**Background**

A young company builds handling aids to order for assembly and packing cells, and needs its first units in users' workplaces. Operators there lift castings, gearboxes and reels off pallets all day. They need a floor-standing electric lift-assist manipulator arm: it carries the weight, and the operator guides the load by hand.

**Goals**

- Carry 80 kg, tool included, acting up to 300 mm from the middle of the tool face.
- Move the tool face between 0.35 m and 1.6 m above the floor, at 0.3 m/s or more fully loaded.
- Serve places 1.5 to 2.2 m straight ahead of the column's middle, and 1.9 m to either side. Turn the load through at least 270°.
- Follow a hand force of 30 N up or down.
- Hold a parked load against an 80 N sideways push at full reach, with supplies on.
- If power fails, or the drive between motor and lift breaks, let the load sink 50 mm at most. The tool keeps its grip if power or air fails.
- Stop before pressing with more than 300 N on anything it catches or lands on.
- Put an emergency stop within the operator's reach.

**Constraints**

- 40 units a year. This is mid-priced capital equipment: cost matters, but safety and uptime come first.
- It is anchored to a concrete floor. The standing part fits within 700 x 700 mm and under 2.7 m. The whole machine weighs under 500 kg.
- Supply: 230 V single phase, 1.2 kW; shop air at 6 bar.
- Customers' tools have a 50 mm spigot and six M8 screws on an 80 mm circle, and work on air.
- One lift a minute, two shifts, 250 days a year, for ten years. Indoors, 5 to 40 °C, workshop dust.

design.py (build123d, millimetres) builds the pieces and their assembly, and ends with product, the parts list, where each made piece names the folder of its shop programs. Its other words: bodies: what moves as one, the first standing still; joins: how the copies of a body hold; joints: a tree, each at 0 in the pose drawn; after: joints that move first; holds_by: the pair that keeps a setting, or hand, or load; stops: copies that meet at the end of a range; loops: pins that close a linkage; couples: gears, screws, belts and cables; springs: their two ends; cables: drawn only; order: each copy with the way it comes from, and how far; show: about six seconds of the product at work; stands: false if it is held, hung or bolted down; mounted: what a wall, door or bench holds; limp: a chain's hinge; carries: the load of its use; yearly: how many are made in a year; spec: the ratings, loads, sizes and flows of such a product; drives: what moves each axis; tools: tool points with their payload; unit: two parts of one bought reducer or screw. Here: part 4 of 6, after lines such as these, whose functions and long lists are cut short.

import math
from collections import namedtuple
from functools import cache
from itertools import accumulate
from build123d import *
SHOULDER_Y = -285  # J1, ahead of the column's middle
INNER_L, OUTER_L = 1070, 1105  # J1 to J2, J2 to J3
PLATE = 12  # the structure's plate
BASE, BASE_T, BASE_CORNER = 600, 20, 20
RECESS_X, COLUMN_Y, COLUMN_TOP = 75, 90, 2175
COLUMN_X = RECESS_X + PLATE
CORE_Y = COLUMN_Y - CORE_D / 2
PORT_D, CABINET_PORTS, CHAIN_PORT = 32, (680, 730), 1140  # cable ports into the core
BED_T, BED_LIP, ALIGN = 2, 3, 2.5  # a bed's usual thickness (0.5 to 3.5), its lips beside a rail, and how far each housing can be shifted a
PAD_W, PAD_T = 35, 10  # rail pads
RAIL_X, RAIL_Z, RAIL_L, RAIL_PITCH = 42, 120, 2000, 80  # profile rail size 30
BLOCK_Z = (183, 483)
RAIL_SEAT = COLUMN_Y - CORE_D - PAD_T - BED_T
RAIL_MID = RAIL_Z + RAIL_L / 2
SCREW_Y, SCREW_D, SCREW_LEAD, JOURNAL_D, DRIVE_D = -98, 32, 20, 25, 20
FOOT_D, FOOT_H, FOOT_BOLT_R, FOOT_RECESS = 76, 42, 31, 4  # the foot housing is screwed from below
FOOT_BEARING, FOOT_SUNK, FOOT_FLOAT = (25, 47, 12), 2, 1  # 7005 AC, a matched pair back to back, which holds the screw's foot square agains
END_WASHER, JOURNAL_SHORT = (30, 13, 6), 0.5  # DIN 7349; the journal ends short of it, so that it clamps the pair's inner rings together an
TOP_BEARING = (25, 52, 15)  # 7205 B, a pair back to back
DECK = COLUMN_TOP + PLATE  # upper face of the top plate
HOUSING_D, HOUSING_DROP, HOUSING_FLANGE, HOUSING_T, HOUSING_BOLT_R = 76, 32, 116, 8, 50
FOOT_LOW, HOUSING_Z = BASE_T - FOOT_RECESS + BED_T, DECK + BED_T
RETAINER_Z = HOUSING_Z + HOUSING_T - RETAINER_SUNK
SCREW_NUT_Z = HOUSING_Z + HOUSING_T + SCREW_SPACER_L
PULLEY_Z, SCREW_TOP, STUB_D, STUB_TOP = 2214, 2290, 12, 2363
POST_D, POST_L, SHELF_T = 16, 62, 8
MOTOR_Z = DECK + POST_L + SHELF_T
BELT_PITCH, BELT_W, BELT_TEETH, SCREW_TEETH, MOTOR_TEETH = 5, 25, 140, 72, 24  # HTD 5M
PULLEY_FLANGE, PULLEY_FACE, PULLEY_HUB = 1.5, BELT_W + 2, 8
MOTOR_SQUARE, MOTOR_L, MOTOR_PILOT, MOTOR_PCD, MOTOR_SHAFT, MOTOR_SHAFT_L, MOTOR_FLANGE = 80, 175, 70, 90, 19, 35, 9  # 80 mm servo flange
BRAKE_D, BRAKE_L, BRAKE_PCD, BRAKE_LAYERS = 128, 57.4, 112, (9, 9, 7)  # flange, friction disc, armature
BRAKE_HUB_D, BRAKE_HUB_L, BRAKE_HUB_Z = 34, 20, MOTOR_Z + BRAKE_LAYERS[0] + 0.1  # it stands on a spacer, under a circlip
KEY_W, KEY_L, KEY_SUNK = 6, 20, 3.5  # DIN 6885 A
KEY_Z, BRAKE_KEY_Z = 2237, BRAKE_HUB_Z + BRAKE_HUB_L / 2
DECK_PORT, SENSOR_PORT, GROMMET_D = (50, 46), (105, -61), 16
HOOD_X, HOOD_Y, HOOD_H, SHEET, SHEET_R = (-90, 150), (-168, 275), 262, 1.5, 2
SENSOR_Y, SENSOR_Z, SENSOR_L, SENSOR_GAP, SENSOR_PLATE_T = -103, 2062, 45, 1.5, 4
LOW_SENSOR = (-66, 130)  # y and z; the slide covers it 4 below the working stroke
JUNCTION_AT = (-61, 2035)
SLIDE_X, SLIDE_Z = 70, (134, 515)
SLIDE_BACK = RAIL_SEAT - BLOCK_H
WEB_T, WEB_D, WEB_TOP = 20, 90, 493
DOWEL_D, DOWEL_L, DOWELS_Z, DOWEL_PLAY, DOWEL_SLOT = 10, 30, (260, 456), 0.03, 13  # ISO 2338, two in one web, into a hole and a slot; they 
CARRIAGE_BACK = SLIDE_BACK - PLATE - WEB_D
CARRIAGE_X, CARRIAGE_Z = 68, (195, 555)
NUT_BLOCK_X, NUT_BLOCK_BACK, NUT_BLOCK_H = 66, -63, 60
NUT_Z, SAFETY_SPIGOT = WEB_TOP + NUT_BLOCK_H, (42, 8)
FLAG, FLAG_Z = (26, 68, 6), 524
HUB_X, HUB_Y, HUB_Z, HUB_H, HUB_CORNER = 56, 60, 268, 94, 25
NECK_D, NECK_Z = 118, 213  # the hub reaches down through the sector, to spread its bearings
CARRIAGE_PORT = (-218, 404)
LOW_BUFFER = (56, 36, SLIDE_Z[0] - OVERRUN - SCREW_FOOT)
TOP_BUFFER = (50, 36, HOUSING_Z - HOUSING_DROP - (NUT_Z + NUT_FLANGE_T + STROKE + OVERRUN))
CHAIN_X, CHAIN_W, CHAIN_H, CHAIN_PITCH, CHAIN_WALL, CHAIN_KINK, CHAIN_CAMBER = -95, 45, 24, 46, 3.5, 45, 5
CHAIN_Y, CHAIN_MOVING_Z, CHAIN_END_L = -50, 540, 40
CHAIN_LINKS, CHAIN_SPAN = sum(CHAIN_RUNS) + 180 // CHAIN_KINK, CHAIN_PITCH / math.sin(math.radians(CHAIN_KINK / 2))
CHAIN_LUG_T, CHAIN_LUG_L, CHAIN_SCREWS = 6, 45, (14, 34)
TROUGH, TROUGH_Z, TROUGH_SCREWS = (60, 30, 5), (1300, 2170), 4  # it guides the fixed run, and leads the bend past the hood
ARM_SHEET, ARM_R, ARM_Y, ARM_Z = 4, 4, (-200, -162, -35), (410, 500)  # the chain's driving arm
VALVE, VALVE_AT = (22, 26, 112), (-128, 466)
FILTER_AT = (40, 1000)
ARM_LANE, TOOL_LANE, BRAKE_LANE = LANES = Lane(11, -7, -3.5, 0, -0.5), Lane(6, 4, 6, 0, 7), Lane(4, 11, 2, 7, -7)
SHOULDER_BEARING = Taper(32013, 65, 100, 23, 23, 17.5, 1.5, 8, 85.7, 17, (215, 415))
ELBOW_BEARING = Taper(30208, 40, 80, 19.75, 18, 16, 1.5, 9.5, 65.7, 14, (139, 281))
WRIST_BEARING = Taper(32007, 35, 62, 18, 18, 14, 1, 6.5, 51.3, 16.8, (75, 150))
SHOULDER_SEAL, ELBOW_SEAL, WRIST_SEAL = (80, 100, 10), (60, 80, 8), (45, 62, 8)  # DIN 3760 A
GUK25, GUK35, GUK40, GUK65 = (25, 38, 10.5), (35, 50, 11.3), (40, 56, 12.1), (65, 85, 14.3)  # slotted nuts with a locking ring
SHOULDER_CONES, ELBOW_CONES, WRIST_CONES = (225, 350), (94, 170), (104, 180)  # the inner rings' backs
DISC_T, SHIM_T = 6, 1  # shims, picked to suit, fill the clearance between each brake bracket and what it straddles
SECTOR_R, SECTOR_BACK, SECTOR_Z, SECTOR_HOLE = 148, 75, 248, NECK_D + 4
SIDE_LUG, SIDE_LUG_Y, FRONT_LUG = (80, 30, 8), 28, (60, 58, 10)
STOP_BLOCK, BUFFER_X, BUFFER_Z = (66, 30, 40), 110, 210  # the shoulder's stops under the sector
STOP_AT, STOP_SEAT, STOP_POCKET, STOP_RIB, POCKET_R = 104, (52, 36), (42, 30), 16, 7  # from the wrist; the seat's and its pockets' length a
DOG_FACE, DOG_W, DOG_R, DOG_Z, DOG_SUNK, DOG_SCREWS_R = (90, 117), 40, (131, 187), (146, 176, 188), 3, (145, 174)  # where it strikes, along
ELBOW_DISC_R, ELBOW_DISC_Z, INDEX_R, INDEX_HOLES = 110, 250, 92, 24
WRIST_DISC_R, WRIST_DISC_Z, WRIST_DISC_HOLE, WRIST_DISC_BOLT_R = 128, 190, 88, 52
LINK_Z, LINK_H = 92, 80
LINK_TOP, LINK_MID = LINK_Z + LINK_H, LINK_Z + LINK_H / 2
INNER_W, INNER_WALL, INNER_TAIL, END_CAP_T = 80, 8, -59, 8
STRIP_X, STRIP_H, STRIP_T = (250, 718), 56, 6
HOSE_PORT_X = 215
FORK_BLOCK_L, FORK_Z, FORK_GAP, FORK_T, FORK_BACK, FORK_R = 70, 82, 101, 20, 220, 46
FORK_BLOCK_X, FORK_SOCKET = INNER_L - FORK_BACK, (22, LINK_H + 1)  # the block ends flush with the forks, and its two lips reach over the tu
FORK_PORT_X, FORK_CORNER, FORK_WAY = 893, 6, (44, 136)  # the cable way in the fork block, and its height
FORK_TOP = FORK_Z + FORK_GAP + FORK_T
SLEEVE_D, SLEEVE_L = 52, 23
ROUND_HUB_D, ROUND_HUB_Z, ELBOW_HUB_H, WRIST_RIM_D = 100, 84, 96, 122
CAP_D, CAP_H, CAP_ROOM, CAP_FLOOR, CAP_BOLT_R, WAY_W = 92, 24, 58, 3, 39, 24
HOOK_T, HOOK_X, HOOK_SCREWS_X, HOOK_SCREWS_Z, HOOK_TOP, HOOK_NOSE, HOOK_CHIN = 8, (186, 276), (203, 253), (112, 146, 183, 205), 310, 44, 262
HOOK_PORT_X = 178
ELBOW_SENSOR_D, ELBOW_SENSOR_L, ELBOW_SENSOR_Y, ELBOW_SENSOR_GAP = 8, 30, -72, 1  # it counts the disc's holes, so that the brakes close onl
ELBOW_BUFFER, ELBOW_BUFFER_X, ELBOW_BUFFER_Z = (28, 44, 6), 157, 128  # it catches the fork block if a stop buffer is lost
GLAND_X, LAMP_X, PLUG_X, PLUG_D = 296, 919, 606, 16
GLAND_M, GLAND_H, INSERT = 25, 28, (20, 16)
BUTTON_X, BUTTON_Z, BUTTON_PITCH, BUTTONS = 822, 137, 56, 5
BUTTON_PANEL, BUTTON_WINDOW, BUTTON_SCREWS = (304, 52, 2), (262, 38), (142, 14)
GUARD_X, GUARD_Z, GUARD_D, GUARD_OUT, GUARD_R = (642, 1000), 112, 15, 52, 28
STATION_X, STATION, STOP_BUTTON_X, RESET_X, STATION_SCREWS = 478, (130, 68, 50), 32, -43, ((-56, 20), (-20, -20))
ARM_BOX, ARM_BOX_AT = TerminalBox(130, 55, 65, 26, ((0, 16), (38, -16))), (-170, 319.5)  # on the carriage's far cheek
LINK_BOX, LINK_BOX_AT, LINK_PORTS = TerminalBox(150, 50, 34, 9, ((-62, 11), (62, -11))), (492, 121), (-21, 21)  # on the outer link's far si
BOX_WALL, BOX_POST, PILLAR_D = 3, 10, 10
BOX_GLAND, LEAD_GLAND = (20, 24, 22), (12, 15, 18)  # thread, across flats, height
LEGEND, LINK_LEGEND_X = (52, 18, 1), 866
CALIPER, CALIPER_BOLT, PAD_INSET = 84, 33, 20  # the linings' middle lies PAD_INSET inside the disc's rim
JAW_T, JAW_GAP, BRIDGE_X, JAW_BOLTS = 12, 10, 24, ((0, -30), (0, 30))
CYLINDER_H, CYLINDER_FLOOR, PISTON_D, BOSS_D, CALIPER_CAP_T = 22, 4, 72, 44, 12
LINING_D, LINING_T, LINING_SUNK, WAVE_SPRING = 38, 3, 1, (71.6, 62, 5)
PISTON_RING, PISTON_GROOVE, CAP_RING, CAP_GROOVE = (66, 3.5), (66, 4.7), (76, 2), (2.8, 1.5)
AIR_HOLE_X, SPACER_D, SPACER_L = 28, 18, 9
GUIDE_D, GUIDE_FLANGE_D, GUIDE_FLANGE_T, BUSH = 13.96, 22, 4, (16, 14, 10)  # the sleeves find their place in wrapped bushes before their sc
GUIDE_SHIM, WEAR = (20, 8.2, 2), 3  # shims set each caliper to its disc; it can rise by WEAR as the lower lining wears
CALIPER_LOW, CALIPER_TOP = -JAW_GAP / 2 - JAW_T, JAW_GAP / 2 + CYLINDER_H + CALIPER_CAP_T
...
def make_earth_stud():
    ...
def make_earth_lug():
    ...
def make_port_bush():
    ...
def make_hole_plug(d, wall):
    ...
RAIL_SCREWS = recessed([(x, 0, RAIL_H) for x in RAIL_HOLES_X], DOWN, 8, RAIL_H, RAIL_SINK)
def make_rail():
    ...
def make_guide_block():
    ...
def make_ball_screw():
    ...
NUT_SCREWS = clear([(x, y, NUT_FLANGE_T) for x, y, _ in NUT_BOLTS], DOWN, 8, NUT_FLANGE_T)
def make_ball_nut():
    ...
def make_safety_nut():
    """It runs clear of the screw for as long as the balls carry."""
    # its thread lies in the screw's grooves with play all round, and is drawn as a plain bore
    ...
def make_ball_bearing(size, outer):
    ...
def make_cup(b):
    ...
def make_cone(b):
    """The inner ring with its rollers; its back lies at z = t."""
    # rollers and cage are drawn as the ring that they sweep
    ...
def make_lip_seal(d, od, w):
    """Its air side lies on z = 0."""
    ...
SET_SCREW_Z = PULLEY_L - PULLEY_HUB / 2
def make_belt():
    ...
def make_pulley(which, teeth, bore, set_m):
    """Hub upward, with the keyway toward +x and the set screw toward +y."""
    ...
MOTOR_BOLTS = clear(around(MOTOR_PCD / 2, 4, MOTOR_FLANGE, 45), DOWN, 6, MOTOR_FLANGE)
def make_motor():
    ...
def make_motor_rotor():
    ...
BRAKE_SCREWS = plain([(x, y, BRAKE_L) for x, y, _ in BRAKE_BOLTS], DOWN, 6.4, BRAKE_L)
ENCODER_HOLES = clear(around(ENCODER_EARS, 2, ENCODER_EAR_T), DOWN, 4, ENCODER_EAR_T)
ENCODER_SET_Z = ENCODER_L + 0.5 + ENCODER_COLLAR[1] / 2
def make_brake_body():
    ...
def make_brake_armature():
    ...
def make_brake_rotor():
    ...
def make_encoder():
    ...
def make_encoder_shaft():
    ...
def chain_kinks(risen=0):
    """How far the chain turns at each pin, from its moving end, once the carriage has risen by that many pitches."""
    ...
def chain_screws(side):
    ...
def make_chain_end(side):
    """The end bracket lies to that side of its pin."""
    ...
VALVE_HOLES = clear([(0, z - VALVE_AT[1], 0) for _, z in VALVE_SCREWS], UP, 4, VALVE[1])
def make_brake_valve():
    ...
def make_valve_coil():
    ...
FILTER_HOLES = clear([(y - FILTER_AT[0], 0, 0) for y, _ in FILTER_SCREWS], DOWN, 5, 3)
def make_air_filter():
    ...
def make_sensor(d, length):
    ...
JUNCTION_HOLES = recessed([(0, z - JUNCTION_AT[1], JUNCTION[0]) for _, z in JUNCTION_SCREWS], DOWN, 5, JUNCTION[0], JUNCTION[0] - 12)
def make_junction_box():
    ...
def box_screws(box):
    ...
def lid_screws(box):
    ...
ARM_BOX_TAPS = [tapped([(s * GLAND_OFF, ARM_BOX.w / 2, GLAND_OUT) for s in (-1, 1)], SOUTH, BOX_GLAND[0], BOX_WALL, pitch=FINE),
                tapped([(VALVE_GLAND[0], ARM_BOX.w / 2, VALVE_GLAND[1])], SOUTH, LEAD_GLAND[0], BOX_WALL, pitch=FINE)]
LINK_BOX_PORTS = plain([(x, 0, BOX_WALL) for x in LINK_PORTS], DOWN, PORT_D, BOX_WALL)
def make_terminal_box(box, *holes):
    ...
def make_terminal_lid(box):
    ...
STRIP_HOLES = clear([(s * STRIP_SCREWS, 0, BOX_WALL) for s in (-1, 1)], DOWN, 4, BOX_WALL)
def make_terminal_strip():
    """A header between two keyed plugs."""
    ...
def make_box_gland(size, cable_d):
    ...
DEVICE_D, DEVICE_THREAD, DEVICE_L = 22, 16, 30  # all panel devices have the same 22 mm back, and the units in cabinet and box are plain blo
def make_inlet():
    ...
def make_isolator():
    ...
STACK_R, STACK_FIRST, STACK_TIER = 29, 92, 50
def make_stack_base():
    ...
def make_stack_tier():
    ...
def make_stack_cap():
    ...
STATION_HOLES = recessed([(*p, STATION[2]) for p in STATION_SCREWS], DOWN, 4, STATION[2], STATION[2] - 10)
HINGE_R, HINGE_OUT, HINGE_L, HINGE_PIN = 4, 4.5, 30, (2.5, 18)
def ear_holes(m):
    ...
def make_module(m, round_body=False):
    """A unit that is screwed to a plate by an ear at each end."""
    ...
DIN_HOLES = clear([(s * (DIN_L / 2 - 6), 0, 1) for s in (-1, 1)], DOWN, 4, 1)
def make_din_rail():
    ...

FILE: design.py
def make_din_module(m):
    """A unit whose foot hooks behind the rail's lips."""
    with BuildPart() as unit:
        block((-m.w / 2, m.w / 2), (-m.h / 2, m.h / 2), (DIN_H - 3, m.d))
        block((-m.w, m.w), (-DIN_W / 2, DIN_W / 2), (DIN_H - 1, DIN_H), Mode.SUBTRACT)
        block((-m.w, m.w), (0.6 - DIN_W / 2, DIN_W / 2 - 0.6), (0, DIN_H), Mode.SUBTRACT)
        with Locations((0, -m.h / 2, m.d), (0, m.h / 2, m.d)):  # steps for the terminals
            Box(m.w, 24, min(m.d - 42, 30), mode=Mode.SUBTRACT)
    return unit.part


# ======== Where each copy stands
def yz(x, y=0, z=0):
    """For a plate drawn in y and z, whose thickness runs toward +x."""
    return on((x, y, z), EAST, NORTH)


def xz(y, x=0, z=0):
    """For a plate drawn in x and z, whose thickness runs toward -y."""
    return on((x, y, z), SOUTH, EAST)


def at(z):
    return Pos(0, 0, z)


def heads(frames, *tables, lift=0):
    """The places of the screws in those holes."""
    return [f * on(p, tuple(-v for v in h.way)) * at(lift - (h.recess[1] if h.recess else 0)) for f in (frames if isinstance(frames, list) else [frames]) for h in tables for p in h.at]


def tapers(frame, b, cones):
    """Two bearings back to back."""
    return [frame * on((0, 0, cones[0] + b.t), DOWN), frame * at(cones[1] - b.t)]


def facing(frame, x, y, z):
    return frame * on((x, y, z), NORTH, WEST)


def behind(places, sheet):
    return [p * on((0, 0, -sheet), DOWN) for p in places]


def caliper(joint, frame, port, more):
    """The two bodies of a caliper on the disc's middle plane; port is +1 or -1, the end at which the air comes in."""
    cylinder, cap = frame * at(JAW_GAP / 2), frame * at(JAW_GAP / 2 + CYLINDER_H)
    return {f"{joint} caliper": {"Caliper jaw": [frame * at(CALIPER_LOW)], "Caliper cylinder": [cylinder], "Caliper cap": [cap], "Cap ring": [cap * at(-CAP_GROOVE[1] / 2)], "Return spring": [cylinder * at(CYLINDER_FLOOR)],
                                 "Lining": [frame * at(-DISC_T / 2 - LINING_T)], "Port plug": [air_port(frame, -port)], **more},
            f"{joint} piston": {"Piston": [cylinder], "Piston ring": [cylinder * at(GROOVE_Z)], "Lining": [frame * at(DISC_T / 2)]}}


def earth_stack():
    """On each stud: a washer, the ring terminals, a lock washer and a nut."""
    first, found = STUD_FLANGE[1] + EARTH_WASHER[2], {name: [] for name in ("Earth stud", "Earth washer", "Earth lug", "Earth lock washer", "Earth nut")}
    for name, turns in EARTH_LUG_TURNS.items():
        stud, top = EARTH_STUDS[name], first + len(turns) * EARTH_LUG_T
        found["Earth lug"] += [stud * at(first + k * EARTH_LUG_T) * Rot(0, 0, turn) for k, turn in enumerate(turns)]
        for piece, z in (("Earth stud", 0), ("Earth washer", STUD_FLANGE[1]), ("Earth lock washer", top), ("Earth nut", top + LOCK_WASHER[2])):
            found[piece].append(stud * at(z))
    return found


def terminal_box(name, box, place):
    strip = place * at(BOX_WALL + box.pillar)
    return {f"{name} box": [place], f"{name} box lid": [place], "Terminal strip": [strip], "Box screw": heads(place, box_screws(box)), "Strip screw": heads(strip, STRIP_HOLES), "Lid screw": heads(place, lid_screws(box))}


def air_port(frame, end):
    return frame * on((end * CALIPER / 2, 0, CALIPER_TOP - CALIPER_CAP_T / 2), (end, 0, 0), NORTH)


def on_cap(frame, bolts, lift=0):
    return [frame * Pos(*p, CALIPER_TOP + lift) for p in bolts]


def guides(seats, shims):
    """Shims and a sleeve on each seat."""
    return {"Guide shim": [p * at(k * GUIDE_SHIM[2]) for p in seats for k in range(shims)], "Guide sleeve": [p * at(shims * GUIDE_SHIM[2]) for p in seats]}


def hanging(frame, shims):
    """What a caliper that hangs under its bracket is bolted and guided with."""
    long, short = on_cap(frame, GUIDED, shims * GUIDE_SHIM[2] + GUIDE_H)
    return {**guides(on_cap(frame, GUIDED), shims), "Long guide bolt": [long], "Short guide bolt": [short], "Bridge screw": on_cap(frame, UNGUIDED[:1]), "Cap screw": on_cap(frame, UNGUIDED[1:])}


RAILS = [on((x, RAIL_SEAT, RAIL_MID), SOUTH, UP) for x in (-RAIL_X, RAIL_X)]
FOOT, HOUSING = SPINDLE * at(FOOT_LOW), SPINDLE * at(HOUSING_Z)
FOOT_PAIR, UNDER_PAIR = [FOOT * at(FOOT_SEAT + k * FOOT_BEARING[2]) for k in (0, 1)], FOOT * on((0, 0, FOOT_SEAT), DOWN)
RETAINER, BRAKE_PLATE, BRAKE = SPINDLE * at(RETAINER_Z), SPINDLE * at(DECK + POST_L), SPINDLE * at(MOTOR_Z)
ENCODER = BRAKE * at(BRAKE_L)
BELT_TURN = Rot(0, 0, 90)
SCREW_PULLEY, MOTOR_PULLEY = (f * at(PULLEY_Z) * BELT_TURN for f in (SPINDLE, MOTOR))
JUNCTION_BOX, FILTER = yz(COLUMN_X + SENSOR_PLATE_T, *JUNCTION_AT), on((-COLUMN_X - 3, *FILTER_AT), WEST, SOUTH)
HIGH_SENSOR, FOOT_SENSOR = yz(NUT_BLOCK_X + FLAG[2] + SENSOR_GAP, SENSOR_Y, SENSOR_Z), on((-RAIL_X - WEB_T / 2 - SENSOR_GAP, *LOW_SENSOR), WEST)
MOVING_END = yz(CHAIN_X - CHAIN_W / 2, CHAIN_Y, CHAIN_MOVING_Z) * Rot(0, 0, 90)
*LINKS, FIXED_END = accumulate(chain_kinks()[1:] + [0], lambda link, kink: link * Pos(CHAIN_PITCH, 0) * Rot(0, 0, -kink), initial=MOVING_END)
LINK_BODIES = [f"chain link {k}" for k in range(1, CHAIN_LINKS + 1)]
PANEL_X, GEAR_X = COLUMN_X + PANEL_STANDOFF, GEAR_STANDOFF - HEAD_X
DIN = [yz(PANEL_X + PANEL_T, *p) for p in DIN_RAILS]
EARTH_STUDS = {"wrap": yz(COLUMN_X + SHEET, *EARTHS["wrap"]), "panel": yz(PANEL_X + PANEL_T, *EARTHS["panel"]), "column": yz(COLUMN_X, *EARTHS["column"]),
               "cover": on((COLUMN_X + CABINET_D - SHEET, *EARTHS["cover"]), WEST, SOUTH)}
STACK, INLET, ISOLATOR = Pos(*STACK_AT, CABINET_Z[1]), on((COLUMN_X, *INLET_AT), WEST), on((ISOLATOR_AT[0], CABINET_Y[1], ISOLATOR_AT[1]), NORTH, WEST)
COVER = on((COLUMN_X + CABINET_D, CABINET_MID, sum(CABINET_Z) / 2), SOUTH, UP)
SLIDE, NUT, FLAG_AT = xz(SLIDE_BACK, 0, sum(SLIDE_Z) / 2), SPINDLE * at(NUT_Z), yz(NUT_BLOCK_X, SENSOR_Y, FLAG_Z)
SIDE_LUGS = [on((s * (CARRIAGE_X + SHIM_T), SHOULDER_Y + SIDE_LUG_Y, SECTOR_Z + DISC_T + SIDE_LUG[1] / 2), (s, 0, 0), (0, s, 0)) for s in (-1, 1)]
FRONT_LUG_AT, SECTOR = xz(SHOULDER_Y - HUB_Y, 0, SECTOR_Z + DISC_T + FRONT_LUG[1] / 2), SHOULDER * at(SECTOR_Z)
BRAKE_VALVE, SADDLE = yz(CHAIN_X - VALVE[1], *VALVE_AT), INNER * Pos(SHOULDER_PAD, 0, SADDLE_LOW)
GLANDS = INNER * Pos(FORK_PORT_X, 0, FORK_TOP), OUTER * Pos(GLAND_X, 0, LINK_TOP)
INSERTS = [gland * on((0, 0, GLAND_H - INSERT[1] / 2 - 2), way, across) for gland, way, across in zip(GLANDS, (UP, DOWN), (EAST, WEST))]
TROUGH_AT = on((-COLUMN_X - TROUGH[0] / 2, COLUMN_Y, TROUGH_Z[1]), DOWN, EAST)
RESISTOR_AT, TANK_AT = on((RESISTOR.y, COLUMN_Y, RESISTOR.z), NORTH, WEST), on((-COLUMN_X, BRAKE_TANK.y, BRAKE_TANK.z), WEST, SOUTH)
ARM_BOX_PLACE, LINK_BOX_PLACE = on((-CARRIAGE_X, *ARM_BOX_AT), WEST, SOUTH), OUTER * xz(-SIDE, *LINK_BOX_AT)
STOP_BLOCKS = [Pos(s * (CARRIAGE_X + STOP_BLOCK[0] / 2), STOP_FACE + STOP_BLOCK[1] / 2, BUFFER_Z) * Rot(0, 90 - 90 * s, 0) * at(-STOP_BLOCK[2] / 2) for s in (-1, 1)]
SHOULDER_GUIDES = [SHOULDER_CALIPER * on((*p, CALIPER_LOW), DOWN) for p in JAW_BOLTS]
NEAR_HOOK, FAR_HOOK, SENSOR_BAR_PLACE = OUTER * xz(HOOK_Y + HOOK_T), OUTER * xz(-HOOK_Y), OUTER * Pos(SENSOR_BAR_AT)
ROOF, ELBOW_STOP, SHELF = OUTER * Pos(HOOK_ROOF_X, 0, ROOF_Z), OUTER * at(LINK_TOP), HEAD * Pos(0, HEAD_FRONT + SHELF_L / 2, SHELF_Z)
ELBOW_SENSOR = OUTER * Pos(ELBOW_SENSOR_X, ELBOW_SENSOR_Y, ELBOW_DISC_Z + DISC_T + ELBOW_SENSOR_GAP)
WRIST = OUTER * Pos(OUTER_L, 0, 0)
ON_SIDE = OUTER * on((0, SIDE, LINK_MID), NORTH, EAST)  # x along the outer link, y down, z out of its near side
BUTTON_PLATE, STATION_AT = ON_SIDE * Pos(BUTTON_X, LINK_MID - BUTTON_Z), ON_SIDE * Pos(STATION_X, 0)

BUTTONS_AT = [ON_SIDE * Pos(x, LINK_MID - BUTTON_Z, BUTTON_PANEL[2]) for x in BUTTONS_X]
FACE_Y = HEAD_FRONT + COVER_T
BEACON, BUZZER, SWITCH, SELECTOR = (facing(HEAD, 0, FACE_Y, z) for z in (BEACON_Z, BUZZER_Z, SWITCH_Z, SELECTOR_Z))
UPRIGHT, GAUGE, SEAT_AT = HEAD * Pos(0, HEAD_BACK, HEAD_Z), HEAD * yz(HEAD_X, *GAUGE_AT), HEAD * Pos(0, CELL_Y, SEAT_Z)
LID, HEAD_STOP = UPRIGHT * at(UPRIGHT_H), HEAD * Pos(0, LID_SCREWS_Y, HEAD_TOP)
LATCHES, HINGES = [HEAD * yz(HEAD_X, LATCH_Y, z) for z in LATCH_Z], [HEAD * Pos(HEAD_X + HINGE_OUT, HINGE_Y, z) for z in HINGE_Z]
CELL_AT, DOG_AT, STOP_SEAT_AT = HEAD * Pos(0, CELL_Y, HEAD_Z), HEAD * at(DOG_Z[0]), WRIST * Pos(-STOP_AT, 0, LINK_TOP - STOP_SEAT[1])
BOARD_PLACE = HEAD * yz(GEAR_X + GEAR_PLATE_T + BOARD_STANDOFF, *BOARD_AT)
CABINET_UNITS = {name: yz(PANEL_X + PANEL_T, m.y, m.z) for name, m in {**CABINET_GEAR, **DIN_GEAR}.items()}
BOX_UNITS = {name: HEAD * yz(GEAR_X + GEAR_PLATE_T, m.y, m.z) for name, m in BOX_GEAR.items()}

PLACES = {
    "column": {
        "Base plate": [Pos()], "Near cheek": [yz(RECESS_X)], "Far cheek": [yz(-COLUMN_X)], "Column core": [Pos(0, CORE_Y, BASE_T)],
        "Rail pad": [r * at(-BED_T - PAD_T) for r in RAILS], "Rail bed": [r * at(-BED_T) for r in RAILS], "Top plate": [at(COLUMN_TOP)],
        "Gusset": [on((s * COLUMN_X, y + s * PLATE / 2, BASE_T), (0, -s, 0), (s, 0, 0)) for s in (1, -1) for y in (PLATE / 2 - COLUMN_Y, COLUMN_Y - PLATE / 2)] + [yz(x, COLUMN_Y, BASE_T) for x in (RECESS_X, -COLUMN_X)],
        "Rail": RAILS, "Rail screw": heads(RAILS, RAIL_SCREWS),
        "Foot bed": [FOOT * at(-BED_T)], "Top bed": [SPINDLE * at(DECK)], "Housing washer": heads(Pos(), BASE_HOLES[2]) + heads(RETAINER, RETAINER_HOLES),
        "Foot housing": [FOOT], "Foot screw": heads(Pos(), BASE_HOLES[2], lift=SHIFT_WASHER[2]), "Foot bearing outer": FOOT_PAIR, "Low buffer": [FOOT * at(FOOT_H)],
        "Top housing": [HOUSING], "Top buffer": [HOUSING * at(-HOUSING_DROP - TOP_BUFFER[2])], "Top bearing outer": [HOUSING * at(TOP_SEAT + k * TOP_BEARING[2]) for k in (0, 1)],
        "Bearing retainer": [RETAINER], "Retainer screw": heads(RETAINER, RETAINER_HOLES, lift=SHIFT_WASHER[2]),
        "Brake post": heads(RETAINER, RETAINER_TAPS), "Brake post screw": heads(BRAKE_PLATE, BRAKE_POST_HOLES, lift=WASHER[2]),
        "Post": [Pos(x, y, DECK) for x, y, _ in POSTS], "Brake plate": [BRAKE_PLATE], "Motor plate": [MOTOR * at(DECK + POST_L)],
        "Post washer": heads(BRAKE_PLATE, BRAKE_POST_HOLES) + [Pos(x, y, MOTOR_Z) for x, y, _ in POSTS], "Post screw": [Pos(x, y, MOTOR_Z + WASHER[2]) for x, y, _ in POSTS],
        "Servo motor": [MOTOR * at(MOTOR_Z)], "Motor screw": heads(MOTOR * at(MOTOR_Z), MOTOR_BOLTS), "Belt": [SCREW_PULLEY * at(PULLEY_FLANGE + PULLEY_FACE / 2)],
        "Screw brake": [BRAKE], "Brake armature": [BRAKE], "Brake screw": heads(BRAKE, BRAKE_SCREWS), "Screw encoder": [ENCODER], "Encoder screw": heads(ENCODER, ENCODER_HOLES),
        "Hood": [on((HOOD_X[1] - SHEET, sum(HOOD_Y) / 2, COLUMN_TOP + HOOD_H), WEST, NORTH)], "Hood side": [yz(x, 0, COLUMN_TOP) for x in (HOOD_X[0], HOOD_X[1] - SHEET)],
        "Hood screw": heads(at(COLUMN_TOP), *HOOD_SCREWS, lift=SHEET),
        "Sensor plate": [yz(COLUMN_X)], "Junction box": [JUNCTION_BOX], "Junction screw": heads(JUNCTION_BOX, JUNCTION_HOLES), "Limit sensor": [HIGH_SENSOR, FOOT_SENSOR],
        "Sensor nut": [yz(COLUMN_X + SENSOR_PLATE_T, SENSOR_Y, SENSOR_Z), on((-COLUMN_X, *LOW_SENSOR), WEST, UP)],
        "Chain spacer": [FIXED_END * Pos(CHAIN_END_L + CHAIN_LUG_L / 2, 0, CHAIN_W / 2) * Rot(0, 0, -90)], "Chain fixed end": [FIXED_END], "Fixed end screw": heads(FIXED_END, chain_screws(1)),
        "Deck grommet": [Pos(*DECK_PORT, DECK)], "Grommet": [Pos(*SENSOR_PORT, DECK), on((COLUMN_X, *RESISTOR_PORT), WEST)], "Port bush": [*[on((-COLUMN_X, CORE_Y, z), WEST) for z in FAR_PORTS], *[yz(COLUMN_X + SHEET, CORE_Y, z) for z in CABINET_PORTS]],
        "Air filter": [FILTER], "Filter screw": heads(FILTER, FILTER_HOLES), "Brake reservoir": [TANK_AT], "Braking resistor": [RESISTOR_AT],
        "Chain trough": [TROUGH_AT], "Trough screw": heads(TROUGH_AT, TROUGH_HOLES[1]), "Ear screw": heads(TANK_AT, ear_holes(BRAKE_TANK)) + heads(RESISTOR_AT, ear_holes(RESISTOR)),
        "Cabinet wrap": [Pos(COLUMN_X, CABINET_MID, WRAP_Z) * Rot(0, 0, -90)], "Cabinet floor": [at(CABINET_Z[0])], "Cabinet roof": [at(CABINET_Z[1] - SHEET)],
        "Cabinet washer": [yz(COLUMN_X + SHEET, *p) for p in CABINET_SCREWS], "Cabinet screw": [yz(COLUMN_X + SHEET + LARGE_WASHER[2], *p) for p in CABINET_SCREWS],
        "Panel standoff": [yz(COLUMN_X, *p) for p in PANEL_POSTS],
        "Cabinet panel": [yz(PANEL_X)], "Panel screw": heads(yz(PANEL_X), PANEL_SCREWS), "DIN rail": DIN, "DIN screw": heads(DIN, DIN_HOLES),
        **earth_stack(), **{name: [place] for name, place in CABINET_UNITS.items()}, "Unit screw": [p for name, m in CABINET_GEAR.items() for p in heads(CABINET_UNITS[name], ear_holes(m))],
        "Mains inlet": [INLET], "Isolator": [ISOLATOR], "Stack light": [STACK], "Panel nut": behind([INLET, ISOLATOR, STACK], SHEET),
        **{name: [STACK * at(STACK_FIRST + k * STACK_TIER)] for k, name in enumerate(("Amber tier", "Red tier", "Green tier", "Stack cap"))},
        "Cabinet cover": [COVER], "Cover nut": [p * on((0, 0, -SHEET), DOWN) for p in heads(COVER, *COVER_NUTS)], "Cover screw": heads(COVER, *COVER_NUTS, lift=SHEET)},
    "screw": {
        "Ball screw": [SPINDLE * BELT_TURN], "Foot bearing inner": FOOT_PAIR, "Top bearing inner": [HOUSING * at(TOP_SEAT + k * TOP_BEARING[2]) for k in (0, 1)],
        "End washer": [UNDER_PAIR], "End screw, thread lock": [UNDER_PAIR * at(END_WASHER[2])],
        "Screw spacer": [HOUSING * at(HOUSING_T)], "Screw lock nut": [SPINDLE * at(SCREW_NUT_Z)], "Screw pulley": [SCREW_PULLEY], "Brake rotor": [BRAKE * BELT_TURN],
        "Hub spacer": [SCREW_PULLEY * at(PULLEY_L)], "Hub circlip": [SPINDLE * at(BRAKE_HUB_Z + BRAKE_HUB_L)], "Encoder shaft": [ENCODER], "Encoder set screw": [ENCODER * on((STUB_D / 2 + 6, 0, ENCODER_SET_Z), EAST)],
        "Key": [SPINDLE * BELT_TURN * Pos(DRIVE_D / 2 - KEY_SUNK, 0, z) for z in (KEY_Z, BRAKE_KEY_Z)],
        "Pulley set screw": [SCREW_PULLEY * on((0, DRIVE_D / 2 + 12, SET_SCREW_Z), NORTH)]},
    "rotor": {
        "Servo rotor": [MOTOR * at(MOTOR_Z) * BELT_TURN], "Motor pulley": [MOTOR_PULLEY], "Key": [MOTOR * BELT_TURN * Pos(MOTOR_SHAFT / 2 - KEY_SUNK, 0, KEY_Z)],
        "Motor set screw": [MOTOR_PULLEY * on((0, MOTOR_SHAFT / 2 + 5, SET_SCREW_Z), NORTH)]},
    "carriage": {
        "Guide block": [r * Pos(z - RAIL_MID, 0, 0) for r in RAILS for z in BLOCK_Z], "Slide plate": [SLIDE], "Block screw": heads(SLIDE, *SLIDE_HOLES),
        "Slide web": [Pos(x, CARRIAGE_BACK + WEB_D / 2, SLIDE_Z[0]) for x in (-RAIL_X, RAIL_X)], "Slide foot": [SPINDLE * at(SLIDE_Z[0])],
        "Dowel": [xz(CARRIAGE_BACK - PLATE + DOWEL_L, RAIL_X, z) for z in DOWELS_Z],
        "Nut block": [SPINDLE * at(WEB_TOP)], "Ball nut": [NUT], "Safety nut": [NUT], "Nut screw": heads(NUT, NUT_SCREWS), "Sensor flag": [FLAG_AT], "Flag screw": heads(FLAG_AT, *FLAG_HOLES),
        "Carriage plate": [xz(CARRIAGE_BACK)], "Carriage screw": heads(xz(CARRIAGE_BACK), CARRIAGE_HOLES[0]), "Carriage cheek": [yz(HUB_X)], "Carriage port cheek": [yz(-CARRIAGE_X)],
        "Shoulder hub": [SHOULDER * at(NECK_Z)], "Shoulder cup": tapers(SHOULDER, SHOULDER_BEARING, SHOULDER_CONES), "Shoulder seal": [SHOULDER * at(NECK_Z), SHOULDER * on((0, 0, HUB_Z + HUB_H), DOWN)],
        "Grease nipple": heads(SHOULDER * at(NECK_Z), SHOULDER_HUB_HOLES[1]),
        "Shoulder sector": [SECTOR], "Side lug": SIDE_LUGS, "Lug shim": [p * at(-SHIM_T) for p in SIDE_LUGS], "Front lug": [FRONT_LUG_AT], "Lug screw": heads(SIDE_LUGS, *SIDE_LUG_HOLES) + heads(FRONT_LUG_AT, *FRONT_LUG_HOLES),
        "Stop block": STOP_BLOCKS, "Shoulder buffer": heads(STOP_BLOCKS, *STOP_BLOCK_HOLES),
        "Chain arm": [at(ARM_Z[0])], "Arm screw": heads(at(ARM_Z[0]), CHAIN_ARM_FOOT), "Chain moving end": [MOVING_END], "Moving end screw": heads(MOVING_END, chain_screws(-1)), "Port bush": [on((-CARRIAGE_X, *CARRIAGE_PORT), WEST)],
        "Brake valve": [BRAKE_VALVE], "Valve coil": [BRAKE_VALVE], "Valve screw": heads(BRAKE_VALVE, VALVE_HOLES),
        **terminal_box("Arm", ARM_BOX, ARM_BOX_PLACE), "Box gland": heads(ARM_BOX_PLACE, ARM_BOX_TAPS[0]), "Lead gland": heads(ARM_BOX_PLACE, ARM_BOX_TAPS[1])},
    "inner link": {
        "Inner tube": [INNER * at(LINK_MID)], "End cap": [INNER * yz(INNER_TAIL - END_CAP_T, 0, LINK_MID)], "Shaft pad": [INNER * at(LINK_TOP)], "Link strip": [INNER * xz(-INNER_W / 2, sum(STRIP_X) / 2, LINK_MID)],
        "Fork block": [INNER * Pos(FORK_BLOCK_X + FORK_BLOCK_L / 2, 0, FORK_Z)], "Lower fork": [FORK * at(PIN_Z)], "Upper fork": [FORK * at(FORK_Z + FORK_GAP)],
        "Shoulder shaft": [INNER * at(SHAFT_Z)], "Flange screw": heads(INNER * at(SHAFT_Z), *SHOULDER_SHAFT_HOLES), "Shoulder cone": tapers(SHOULDER, SHOULDER_BEARING, SHOULDER_CONES),
        "Shoulder ring": [INNER * at(SHOULDER_CONES[1])], "Shoulder nut": [INNER * at(SHOULDER_NUT_Z)],
        "Saddle": [SADDLE], "Guide bush": heads(SADDLE, SADDLE_BORES, lift=-BUSH[2]), "Saddle shim": [SADDLE * xz(y) for y in (-INNER_W / 2, INNER_W / 2 + SHIM_T)], "Saddle screw": heads(SADDLE, *SADDLE_LEG_HOLES),
        "Grommet": [INNER * Pos(HOSE_PORT_X, 0, LINK_TOP)], "Cable gland": [GLANDS[0]], "Gland insert": [INSERTS[0]], "Access plug": [INNER * on((0, 0, LINK_Z), DOWN)],
        "Elbow pin": [FORK * at(PIN_Z)], "Pin screw": heads(FORK * at(PIN_Z), *ELBOW_PIN_HOLES), "Elbow cone": tapers(FORK, ELBOW_BEARING, ELBOW_CONES), "Elbow ring": [FORK * at(z) for z in (FORK_Z, ELBOW_CONES[1])],
        "Elbow sleeve": [FORK * at(ELBOW_NUT_Z - SLEEVE_L)], "Elbow nut": [FORK * at(ELBOW_NUT_Z)], "Disc bell": [FORK * at(FORK_TOP)], "Bell screw": heads(FORK * at(FORK_TOP), BELL_HOLES[0]),
        "Elbow disc": [FORK * at(ELBOW_DISC_Z)], "Disc screw": heads(FORK * at(ELBOW_DISC_Z), *ELBOW_DISC_HOLES)},

    "outer link": {
        "Outer tube": [OUTER * at(LINK_MID)], "Elbow hub": [OUTER * at(ROUND_HUB_Z)], "Wrist hub": [WRIST * at(ROUND_HUB_Z)], "Guard rail": [OUTER * Pos(GUARD_X[0], SIDE, GUARD_Z)],
        "Elbow cup": tapers(FORK, ELBOW_BEARING, ELBOW_CONES), "Elbow seal": [OUTER * at(ROUND_HUB_Z), OUTER * on((0, 0, ROUND_HUB_Z + ELBOW_HUB_H), DOWN)],
        "Wrist cup": tapers(WRIST, WRIST_BEARING, WRIST_CONES), "Wrist seal": [WRIST * at(WRIST_CONES[0] - WRIST_RING_L), WRIST * on((0, 0, WRIST_DISC_Z), DOWN)],
        "Grease nipple": heads(OUTER * at(ROUND_HUB_Z), *ELBOW_HUB_HOLES) + heads(WRIST * at(ROUND_HUB_Z), WRIST_HUB_HOLES[2]),
        **terminal_box("Link", LINK_BOX, LINK_BOX_PLACE), "Port bush": heads(LINK_BOX_PLACE, LINK_BOX_PORTS),
        "Stop seat": [STOP_SEAT_AT], "Wrist buffer": [STOP_SEAT_AT * at(STOP_SEAT[1] - STOP_POCKET[1]) * Rot(0, 0, turn) for turn in (180, 0)],
        "Grommet": [OUTER * Pos(HOOK_PORT_X, 0, LINK_TOP), STATION_AT], "Hook web": [OUTER * Pos(HOOK_SCREWS_X[0], 0, HOOK_WEB_Z)], "Near hook": [NEAR_HOOK], "Far hook": [FAR_HOOK], "Hook roof": [ROOF],
        "Guide bush": heads(ROOF, HOOK_ROOF_HOLES[0], lift=-BUSH[2]), "Hook shim": [OUTER * xz(y) for y in (-SIDE, HOOK_Y)], "Elbow stop": [ELBOW_STOP], "Elbow stop buffer": heads(ELBOW_STOP, *ELBOW_STOP_HOLES),
        "Hook screw": heads(NEAR_HOOK, *NEAR_HOOK_HOLES) + heads(FAR_HOOK, FAR_HOOK_HOLES[0]),
        "Sensor bar": [SENSOR_BAR_PLACE], "Bar screw": heads(SENSOR_BAR_PLACE, SENSOR_BAR_HOLES[0]), "Elbow sensor": [ELBOW_SENSOR], "Elbow sensor nut": heads(SENSOR_BAR_PLACE, SENSOR_BAR_HOLES[1]),
        "Cable gland": [GLANDS[1]], "Gland insert": [INSERTS[1]], "Link lamp": [OUTER * Pos(LAMP_X, 0, LINK_TOP)], "Legend plate": [OUTER * Pos(LINK_LEGEND_X, 0, LINK_TOP)],
        "Elbow buffer": [OUTER * on((ELBOW_BUFFER_X, s * SIDE, ELBOW_BUFFER_Z), (0, s, 0), EAST) for s in (-1, 1)], "Hole plug": [ON_SIDE * Pos(PLUG_X, 0)],
        "Button panel": [BUTTON_PLATE], "Button screw": heads(BUTTON_PLATE, BUTTON_PANEL_SCREWS), "Push button": BUTTONS_AT, "Button face": BUTTONS_AT, "Panel nut": behind(BUTTONS_AT, BUTTON_PANEL[2]),
        "Stop station": [STATION_AT], "Station screw": heads(STATION_AT, STATION_HOLES), "Stop guard": [STATION_AT * Pos(STOP_BUTTON_X, 0, STATION[2])],
        "Stop button": [STATION_AT * Pos(STOP_BUTTON_X, 0, STATION[2])], "Reset button": [STATION_AT * Pos(RESET_X, 0, STATION[2])],
        "Wrist disc": [WRIST * at(WRIST_DISC_Z)], "Disc screw": heads(WRIST * at(WRIST_DISC_Z), WRIST_DISC_HOLES[0]),
        "Wrist cap": [WRIST * at(ROUND_HUB_Z - CAP_H)], "Wrist cap screw": heads(WRIST * at(ROUND_HUB_Z - CAP_H), *WRIST_CAP_HOLES)},
    "head": {
        "Wrist shaft": [HEAD * at(FOOT_Z)], "Wrist screw": heads(HEAD * at(FOOT_Z), *WRIST_SHAFT_HOLES), "Wrist cone": tapers(WRIST, WRIST_BEARING, WRIST_CONES),
        "Wrist ring": [HEAD * at(WRIST_CONES[0] - WRIST_RING_L)], "Wrist nut": [HEAD * on((0, 0, WRIST_CONES[0] - WRIST_RING_L), DOWN)],
        "Foot plate": [HEAD * at(FOOT_Z)], "Upright": [UPRIGHT], "Upright lid": [LID], "Apron": [HEAD * xz(HEAD_FRONT, 0, HEAD_Z)], "Caliper shelf": [SHELF],
        "Guide bush": heads(SHELF, SHELF_HOLES[0], lift=-BUSH[2]), "Stop dog": [DOG_AT], "Dog screw": heads(DOG_AT, *DOG_HOLES),
        "Fascia lug": [HEAD * xz(HEAD_FRONT, x, z) for x in (-FASCIA_SCREWS_X, FASCIA_SCREWS_X) for z in FASCIA_SCREWS_Z[1:]] + [LID * on((x, y, 0), DOWN, EAST) for x, y, _ in LID_SCREWS.at],
        "Fascia": [HEAD * xz(FACE_Y)], "Fascia screw": heads(HEAD * xz(FACE_Y), FASCIA_SCREWS) + heads(LID, LID_SCREWS),
        "Handle": [HEAD * on((s * HEAD_X, HANDLE_Y, HANDLE_Z[0]), (0, s, 0), UP) for s in (-1, 1)], "Handle screw": heads(UPRIGHT, *HANDLE_HOLES),
        "Beacon base": [BEACON], "Beacon lens": [BEACON], "Buzzer": [BUZZER], "Pressure switch": [SWITCH], "Selector": [SELECTOR], "Gauge": [GAUGE], "Head stop": [HEAD_STOP],
        "Panel nut": behind([BEACON, BUZZER, SWITCH, SELECTOR], COVER_T) + behind([GAUGE, HEAD_STOP], UPRIGHT_T), "Legend plate": [facing(HEAD, 0, FACE_Y, z) for z in HEAD_LEGENDS_Z],
        "Head box": [HEAD * on((BOX_X, BOX_BACK, BOX_MID), WEST, UP)], "Box side": [HEAD * yz(-HEAD_X)], "Box door": [HEAD * yz(BOX_X)], "Latch tab": [HEAD * yz(BOX_X - LATCH_TAB[2], LATCH_TAB_Y, z) for z in LATCH_Z],
        "Hinge pin half": HINGES, "Hinge door half": HINGES, "Latch plate": LATCHES, "Latch screw": LATCHES,
        "Gear standoff": [HEAD * yz(-HEAD_X, *p) for p in GEAR_POSTS], "Gear plate": [HEAD * yz(GEAR_X)], "Panel screw": heads(HEAD * yz(GEAR_X), GEAR_PLATE_SCREWS),
        **{name: [place] for name, place in BOX_UNITS.items()}, "Unit screw": [p for name, m in BOX_GEAR.items() for p in heads(BOX_UNITS[name], ear_holes(m))],
        "Board standoff": heads(HEAD * yz(GEAR_X), GEAR_PLATE_HOLES[1]), "Head board": [BOARD_PLACE], "Board screw": heads(BOARD_PLACE, BOARD_SCREWS),
        "Grommet": [HEAD * xz(HEAD_BACK, 0, CELL_MID)], "Load cell": [CELL_AT], "Cell screw": heads(HEAD * at(FOOT_Z), FOOT_PLATE_HOLES[2]), "Tool seat": [SEAT_AT], "Seat screw": heads(SEAT_AT, SEAT_HOLES[2]),
        "Catch pin": [CELL_AT * Pos(*p, 1 - FOOT_T) for p in CATCHES],
        "Air union": [HEAD * on((UNION_X, y, BOX_Z), DOWN) for y in UNIONS_Y], "Union nut": [HEAD * Pos(UNION_X, y, BOX_Z + COVER_T) for y in UNIONS_Y]},
    **caliper("shoulder", SHOULDER_CALIPER, 1, {**guides(SHOULDER_GUIDES, 1), "Guide screw": [p * at(GUIDE_SHIM[2] + GUIDE_H) for p in SHOULDER_GUIDES], "Cap screw": on_cap(SHOULDER_CALIPER, LID_BOLTS),
                                                "Caliper spacer": on_cap(SHOULDER_CALIPER, BRIDGE_BOLTS), "Shoulder caliper bolt": on_cap(SHOULDER_CALIPER, BRIDGE_BOLTS, SPACER_L), "Air tee": [air_port(SHOULDER_CALIPER, 1)]}),
    **caliper("elbow", ELBOW_CALIPER, 1, {**hanging(ELBOW_CALIPER, 2), "Air tee": [air_port(ELBOW_CALIPER, 1)]}),
    **caliper("wrist", WRIST_CALIPER, -1, {**hanging(WRIST_CALIPER, 1), "Air fitting": [air_port(WRIST_CALIPER, -1)]}),
    **{body: {"Chain link": [place]} for body, place in zip(LINK_BODIES, LINKS)},
}

SCREWS = {
    "Rail screw": (4762, 8, 25), "Foot screw": (4762, 6, 25), "Retainer screw": (4762, 6, 30), "Post screw": (4762, 8, 80), "Motor screw": (4762, 6, 16), "Brake screw": (4762, 6, 65),
    "Hood screw": (7380, 5, 10), "Junction screw": (4762, 5, 25), "Fixed end screw": (7380, 4, 20), "Filter screw": (4762, 5, 12), "Cabinet screw": (7380, 8, 12), "Panel screw": (7380, 5, 10),
    "DIN screw": (7380, 4, 6), "Unit screw": (4762, 4, 6), "Cover screw": (7380, 5, 8), "Pulley set screw": (4026, 6, 12), "Motor set screw": (4026, 5, 5), "Block screw": (4762, 8, 20),
    "Nut screw": (4762, 8, 25), "Flag screw": (10642, 5, 16), "Carriage screw": (4762, 10, 30), "Lug screw": (10642, 5, 16), "Arm screw": (4762, 6, 12),
    "Moving end screw": (7380, 4, 10), "Valve screw": (4762, 4, 30), "Flange screw": (4762, 12, 25), "Saddle screw": (10642, 6, 20), "Cap screw": (7380, 8, 30), "Bridge screw": (7380, 8, 50),
    "Guide screw": (7380, 8, 30), "Shoulder caliper bolt": (4762, 8, 60), "Pin screw": (4762, 6, 30), "Bell screw": (4762, 6, 40), "Disc screw": (10642, 6, 16), "Hook screw": (10642, 6, 16),
    "Long guide bolt": (7380, 8, 70), "Bar screw": (4762, 5, 30), "Button screw": (7380, 4, 8), "Station screw": (4762, 4, 16), "Wrist cap screw": (4762, 5, 25), "Wrist screw": (10642, 6, 25),
    "Fascia screw": (7380, 4, 10), "Handle screw": (4762, 6, 12), "Short guide bolt": (7380, 8, 50), "Board screw": (4762, 3, 6), "Cell screw": (10642, 8, 35), "Seat screw": (10642, 8, 35),
    "Encoder screw": (4762, 4, 8), "Encoder set screw": (4026, 4, 6), "Ear screw": (4762, 4, 8), "Trough screw": (10642, 5, 12),
    "Brake post screw": (4762, 8, 65), "Dog screw": (4762, 10, 25), "Box screw": (4762, 4, 10), "Strip screw": (4762, 4, 8), "Lid screw": (7380, 4, 10), "End screw, thread lock": (4762, 12, 25),
}


def each(name, shape=None):
    """All copies of a piece, from the column outward."""
    shape = shape or make_screw(*SCREWS[name])
    return [place * shape for body in PLACES.values() for place in body.get(name, [])]


if __name__ == "__main__":
    assembly = Compound(children=[
        *each("Base plate", make_base_plate()),  # Base plate
        *each("Near cheek", make_near_cheek()),  # Near cheek
        *each("Far cheek", make_far_cheek()),  # Far cheek
        *each("Column core", make_column_core()),  # Column core
        *each("Rail pad", make_rail_pad()),  # Rail pad
        *each("Rail bed", make_rail_bed()),  # Rail bed
        *each("Top plate", make_top_plate()),  # Top plate
        *each("Gusset", make_gusset()),  # Gusset
        *each("Rail", make_rail()),  # Rail
        *each("Rail screw"),  # Rail screw
        *each("Foot housing", make_foot_housing()),  # Foot housing
        *each("Foot bed", make_foot_bed()),  # Foot bed
        *each("Housing washer", make_ring(*SHIFT_WASHER)),  # Housing washer
        *each("Foot screw"),  # Foot screw
        *each("Foot bearing outer", make_ball_bearing(FOOT_BEARING, True)),  # Foot bearing outer
        *each("Low buffer", make_ring(*LOW_BUFFER)),  # Low buffer
        *each("Top housing", make_top_housing()),  # Top housing
        *each("Top bed", make_top_bed()),  # Top bed
        *each("Top buffer", make_ring(*TOP_BUFFER)),  # Top buffer
        *each("Top bearing outer", make_ball_bearing(TOP_BEARING, True)),  # Top bearing outer
        *each("Bearing retainer", make_bearing_retainer()),  # Bearing retainer
        *each("Retainer screw"),  # Retainer screw
        *each("Post", make_post()),  # Post
        *each("Brake post", make_brake_post()),  # Brake post
        *each("Brake post screw"),  # Brake post screw
        *each("Brake plate", make_brake_plate()),  # Brake plate
        *each("Motor plate", make_motor_plate()),  # Motor plate
        *each("Post washer", make_ring(*WASHER)),  # Post washer
        *each("Post screw"),  # Post screw
        *each("Servo motor", make_motor()),  # Servo motor
        *each("Motor screw"),  # Motor screw
        *each("Belt", make_belt()),  # Belt
        *each("Screw brake", make_brake_body()),  # Screw brake
        *each("Brake armature", make_brake_armature()),  # Brake armature
        *each("Brake screw"),  # Brake screw
        *each("Screw encoder", make_encoder()),  # Screw encoder
        *each("Encoder screw"),  # Encoder screw
        *each("Hood", make_hood()),  # Hood
        *each("Hood side", make_hood_side()),  # Hood side
        *each("Hood screw"),  # Hood screw
        *each("Sensor plate", make_sensor_plate()),  # Sensor plate
        *each("Junction box", make_junction_box()),  # Junction box
        *each("Junction screw"),  # Junction screw
        *each("Limit sensor", make_sensor(12, SENSOR_L)),  # Limit sensor
        *each("Sensor nut", make_hex_nut(12, 17, 4)),  # Sensor nut
        *each("Chain spacer", make_chain_spacer()),  # Chain spacer
        *each("Chain fixed end", make_chain_end(1)),  # Chain fixed end
        *each("Fixed end screw"),  # Fixed end screw
        *each("Deck grommet", make_deck_grommet()),  # Deck grommet
        *each("Grommet", make_grommet()),  # Grommet
        *each("Port bush", make_port_bush()),  # Port bush
        *each("Air filter", make_air_filter()),  # Air filter
        *each("Filter screw"),  # Filter screw
        *each("Brake reservoir", make_module(BRAKE_TANK, round_body=True)),  # Brake reservoir
        *each("Braking resistor", make_module(RESISTOR)),  # Braking resistor
        *each("Chain trough", make_chain_trough()),  # Chain trough
        *each("Trough screw"),  # Trough screw
        *each("Ear screw"),  # Ear screw
        *each("Cabinet wrap", make_cabinet_wrap()),  # Cabinet wrap
        *each("Cabinet floor", make_cabinet_floor()),  # Cabinet floor
        *each("Cabinet roof", make_cabinet_roof()),  # Cabinet roof
        *each("Cabinet washer", make_ring(*LARGE_WASHER)),  # Cabinet washer
        *each("Cabinet screw"),  # Cabinet screw
        *each("Panel standoff", make_ring(STANDOFF_D, 5, PANEL_STANDOFF)),  # Panel standoff
        *each("Cabinet panel", make_cabinet_panel()),  # Cabinet panel
        *each("Panel screw"),  # Panel screw
        *each("DIN rail", make_din_rail()),  # DIN rail
        *each("DIN screw"),  # DIN screw
        *each("Earth stud", make_earth_stud()),  # Earth stud
        *each("Earth washer", make_ring(*EARTH_WASHER)),  # Earth washer
        *each("Earth lug", make_earth_lug()),  # Earth lug
        *each("Earth lock washer", make_ring(*LOCK_WASHER)),  # Earth lock washer
        *each("Earth nut", make_hex_nut(*EARTH_NUT)),  # Earth nut
        *each("Servo drive", make_module(CABINET_GEAR["Servo drive"])),  # Servo drive
        *each("Mains filter", make_module(CABINET_GEAR["Mains filter"])),  # Mains filter
        *each("Breaker", make_din_module(DIN_GEAR["Breaker"])),  # Breaker
        *each("Contactor", make_din_module(DIN_GEAR["Contactor"])),  # Contactor
        *each("Power supply", make_din_module(DIN_GEAR["Power supply"])),  # Power supply
        *each("Fuse block", make_din_module(DIN_GEAR["Fuse block"])),  # Fuse block
        *each("PLC", make_din_module(DIN_GEAR["PLC"])),  # PLC
        *each("Safety relay", make_din_module(DIN_GEAR["Safety relay"])),  # Safety relay
        *each("Terminals", make_din_module(DIN_GEAR["Terminals"])),  # Terminals
        *each("Unit screw"),  # Unit screw
        *each("Mains inlet", make_inlet()),  # Mains inlet
        *each("Isolator", make_isolator()),  # Isolator
        *each("Stack light", make_stack_base()),  # Stack light
        *each("Panel nut", make_lock_nut(DEVICE_D, 30, 5)),  # Panel nut
        *each("Amber tier", make_stack_tier()),  # Amber tier
        *each("Red tier", make_stack_tier()),  # Red tier
        *each("Green tier", make_stack_tier()),  # Green tier
        *each("Stack cap", make_stack_cap()),  # Stack cap
        *each("Cabinet cover", make_cabinet_cover()),  # Cabinet cover
        *each("Cover nut", make_clinch_nut()),  # Cover nut
        *each("Cover screw"),  # Cover screw
        *each("Ball screw", make_ball_screw()),  # Ball screw
        *each("Foot bearing inner", make_ball_bearing(FOOT_BEARING, False)),  # Foot bearing inner
        *each("End washer", make_ring(*END_WASHER)),  # End washer
        *each("End screw, thread lock"),  # End screw, thread lock
        *each("Top bearing inner", make_ball_bearing(TOP_BEARING, False)),  # Top bearing inner
        *each("Screw spacer", make_screw_spacer()),  # Screw spacer
        *each("Screw lock nut", make_lock_nut(*GUK25)),  # Screw lock nut
        *each("Screw pulley", make_pulley(0, SCREW_TEETH, DRIVE_D, 6)),  # Screw pulley
        *each("Brake rotor", make_brake_rotor()),  # Brake rotor
        *each("Hub spacer", make_hub_spacer()),  # Hub spacer
        *each("Hub circlip", make_circlip()),  # Hub circlip
        *each("Encoder shaft", make_encoder_shaft()),  # Encoder shaft
        *each("Encoder set screw"),  # Encoder set screw
        *each("Key", make_key()),  # Key
        *each("Pulley set screw"),  # Pulley set screw
        *each("Servo rotor", make_motor_rotor()),  # Servo rotor
        *each("Motor pulley", make_pulley(1, MOTOR_TEETH, MOTOR_SHAFT, 5)),  # Motor pulley
        *each("Motor set screw"),  # Motor set screw
        *each("Guide block", make_guide_block()),  # Guide block
        *each("Slide plate", make_slide_plate()),  # Slide plate
        *each("Block screw"),  # Block screw
        *each("Slide web", make_slide_web()),  # Slide web
        *each("Slide foot", make_slide_foot()),  # Slide foot
        *each("Dowel", make_dowel(DOWEL_D)),  # Dowel
        *each("Nut block", make_nut_block()),  # Nut block
        *each("Ball nut", make_ball_nut()),  # Ball nut
        *each("Safety nut", make_safety_nut()),  # Safety nut
        *each("Nut screw"),  # Nut screw
        *each("Sensor flag", make_sensor_flag()),  # Sensor flag
        *each("Flag screw"),  # Flag screw
        *each("Carriage plate", make_carriage_plate()),  # Carriage plate
        *each("Carriage screw"),  # Carriage screw
        *each("Carriage cheek", make_carriage_cheek()),  # Carriage cheek
        *each("Carriage port cheek", make_carriage_port_cheek()),  # Carriage port cheek
        *each("Shoulder hub", make_shoulder_hub()),  # Shoulder hub
        *each("Shoulder cup", make_cup(SHOULDER_BEARING)),  # Shoulder cup
        *each("Shoulder seal", make_lip_seal(*SHOULDER_SEAL)),  # Shoulder seal
        *each("Grease nipple", make_grease_nipple()),  # Grease nipple
        *each("Shoulder sector", make_shoulder_sector()),  # Shoulder sector
        *each("Side lug", make_side_lug()),  # Side lug
        *each("Lug shim", make_lug_shim()),  # Lug shim
        *each("Front lug", make_front_lug()),  # Front lug
        *each("Lug screw"),  # Lug screw
        *each("Stop block", make_stop_block()),  # Stop block
        *each("Shoulder buffer", make_stop_buffer()),  # Shoulder buffer
        *each("Chain arm", make_chain_arm()),  # Chain arm

        *each("Arm screw"),  # Arm screw
        *each("Chain moving end", make_chain_end(-1)),  # Chain moving end
        *each("Moving end screw"),  # Moving end screw
        *each("Brake valve", make_brake_valve()),  # Brake valve
        *each("Valve coil", make_valve_coil()),  # Valve coil
        *each("Valve screw"),  # Valve screw
        *each("Arm box", make_terminal_box(ARM_BOX, *ARM_BOX_TAPS)),  # Arm box
        *each("Arm box lid", make_terminal_lid(ARM_BOX)),  # Arm box lid
        *each("Box gland", make_box_gland(BOX_GLAND, ARM_LANE.d)),  # Box gland
        *each("Lead gland", make_box_gland(LEAD_GLAND, 4)),  # Lead gland
        *each("Terminal strip", make_terminal_strip()),  # Terminal strip
        *each("Box screw"),  # Box screw
        *each("Strip screw"),  # Strip screw
        *each("Lid screw"),  # Lid screw
        *each("Inner tube", make_inner_tube()),  # Inner tube
        *each("End cap", make_end_cap()),  # End cap
        *each("Shaft pad", make_shaft_pad()),  # Shaft pad
        *each("Link strip", make_link_strip()),  # Link strip
        *each("Fork block", make_fork_block()),  # Fork block
        *each("Lower fork", make_lower_fork()),  # Lower fork
        *each("Upper fork", make_upper_fork()),  # Upper fork
        *each("Shoulder shaft", make_shoulder_shaft()),  # Shoulder shaft
        *each("Flange screw"),  # Flange screw
        *each("Shoulder cone", make_cone(SHOULDER_BEARING)),  # Shoulder cone
        *each("Shoulder ring", make_shoulder_ring()),  # Shoulder ring
        *each("Shoulder nut", make_lock_nut(*GUK65)),  # Shoulder nut
        *each("Saddle", make_saddle()),  # Saddle
        *each("Guide bush", make_ring(*BUSH)),  # Guide bush
        *each("Saddle shim", make_saddle_shim()),  # Saddle shim
        *each("Saddle screw"),  # Saddle screw
        *each("Cable gland", make_gland()),  # Cable gland
        *each("Gland insert", make_gland_insert()),  # Gland insert
        *each("Access plug", make_hole_plug(PORT_D, INNER_WALL)),  # Access plug
        *each("Elbow pin", make_elbow_pin()),  # Elbow pin
        *each("Pin screw"),  # Pin screw
        *each("Elbow cone", make_cone(ELBOW_BEARING)),  # Elbow cone
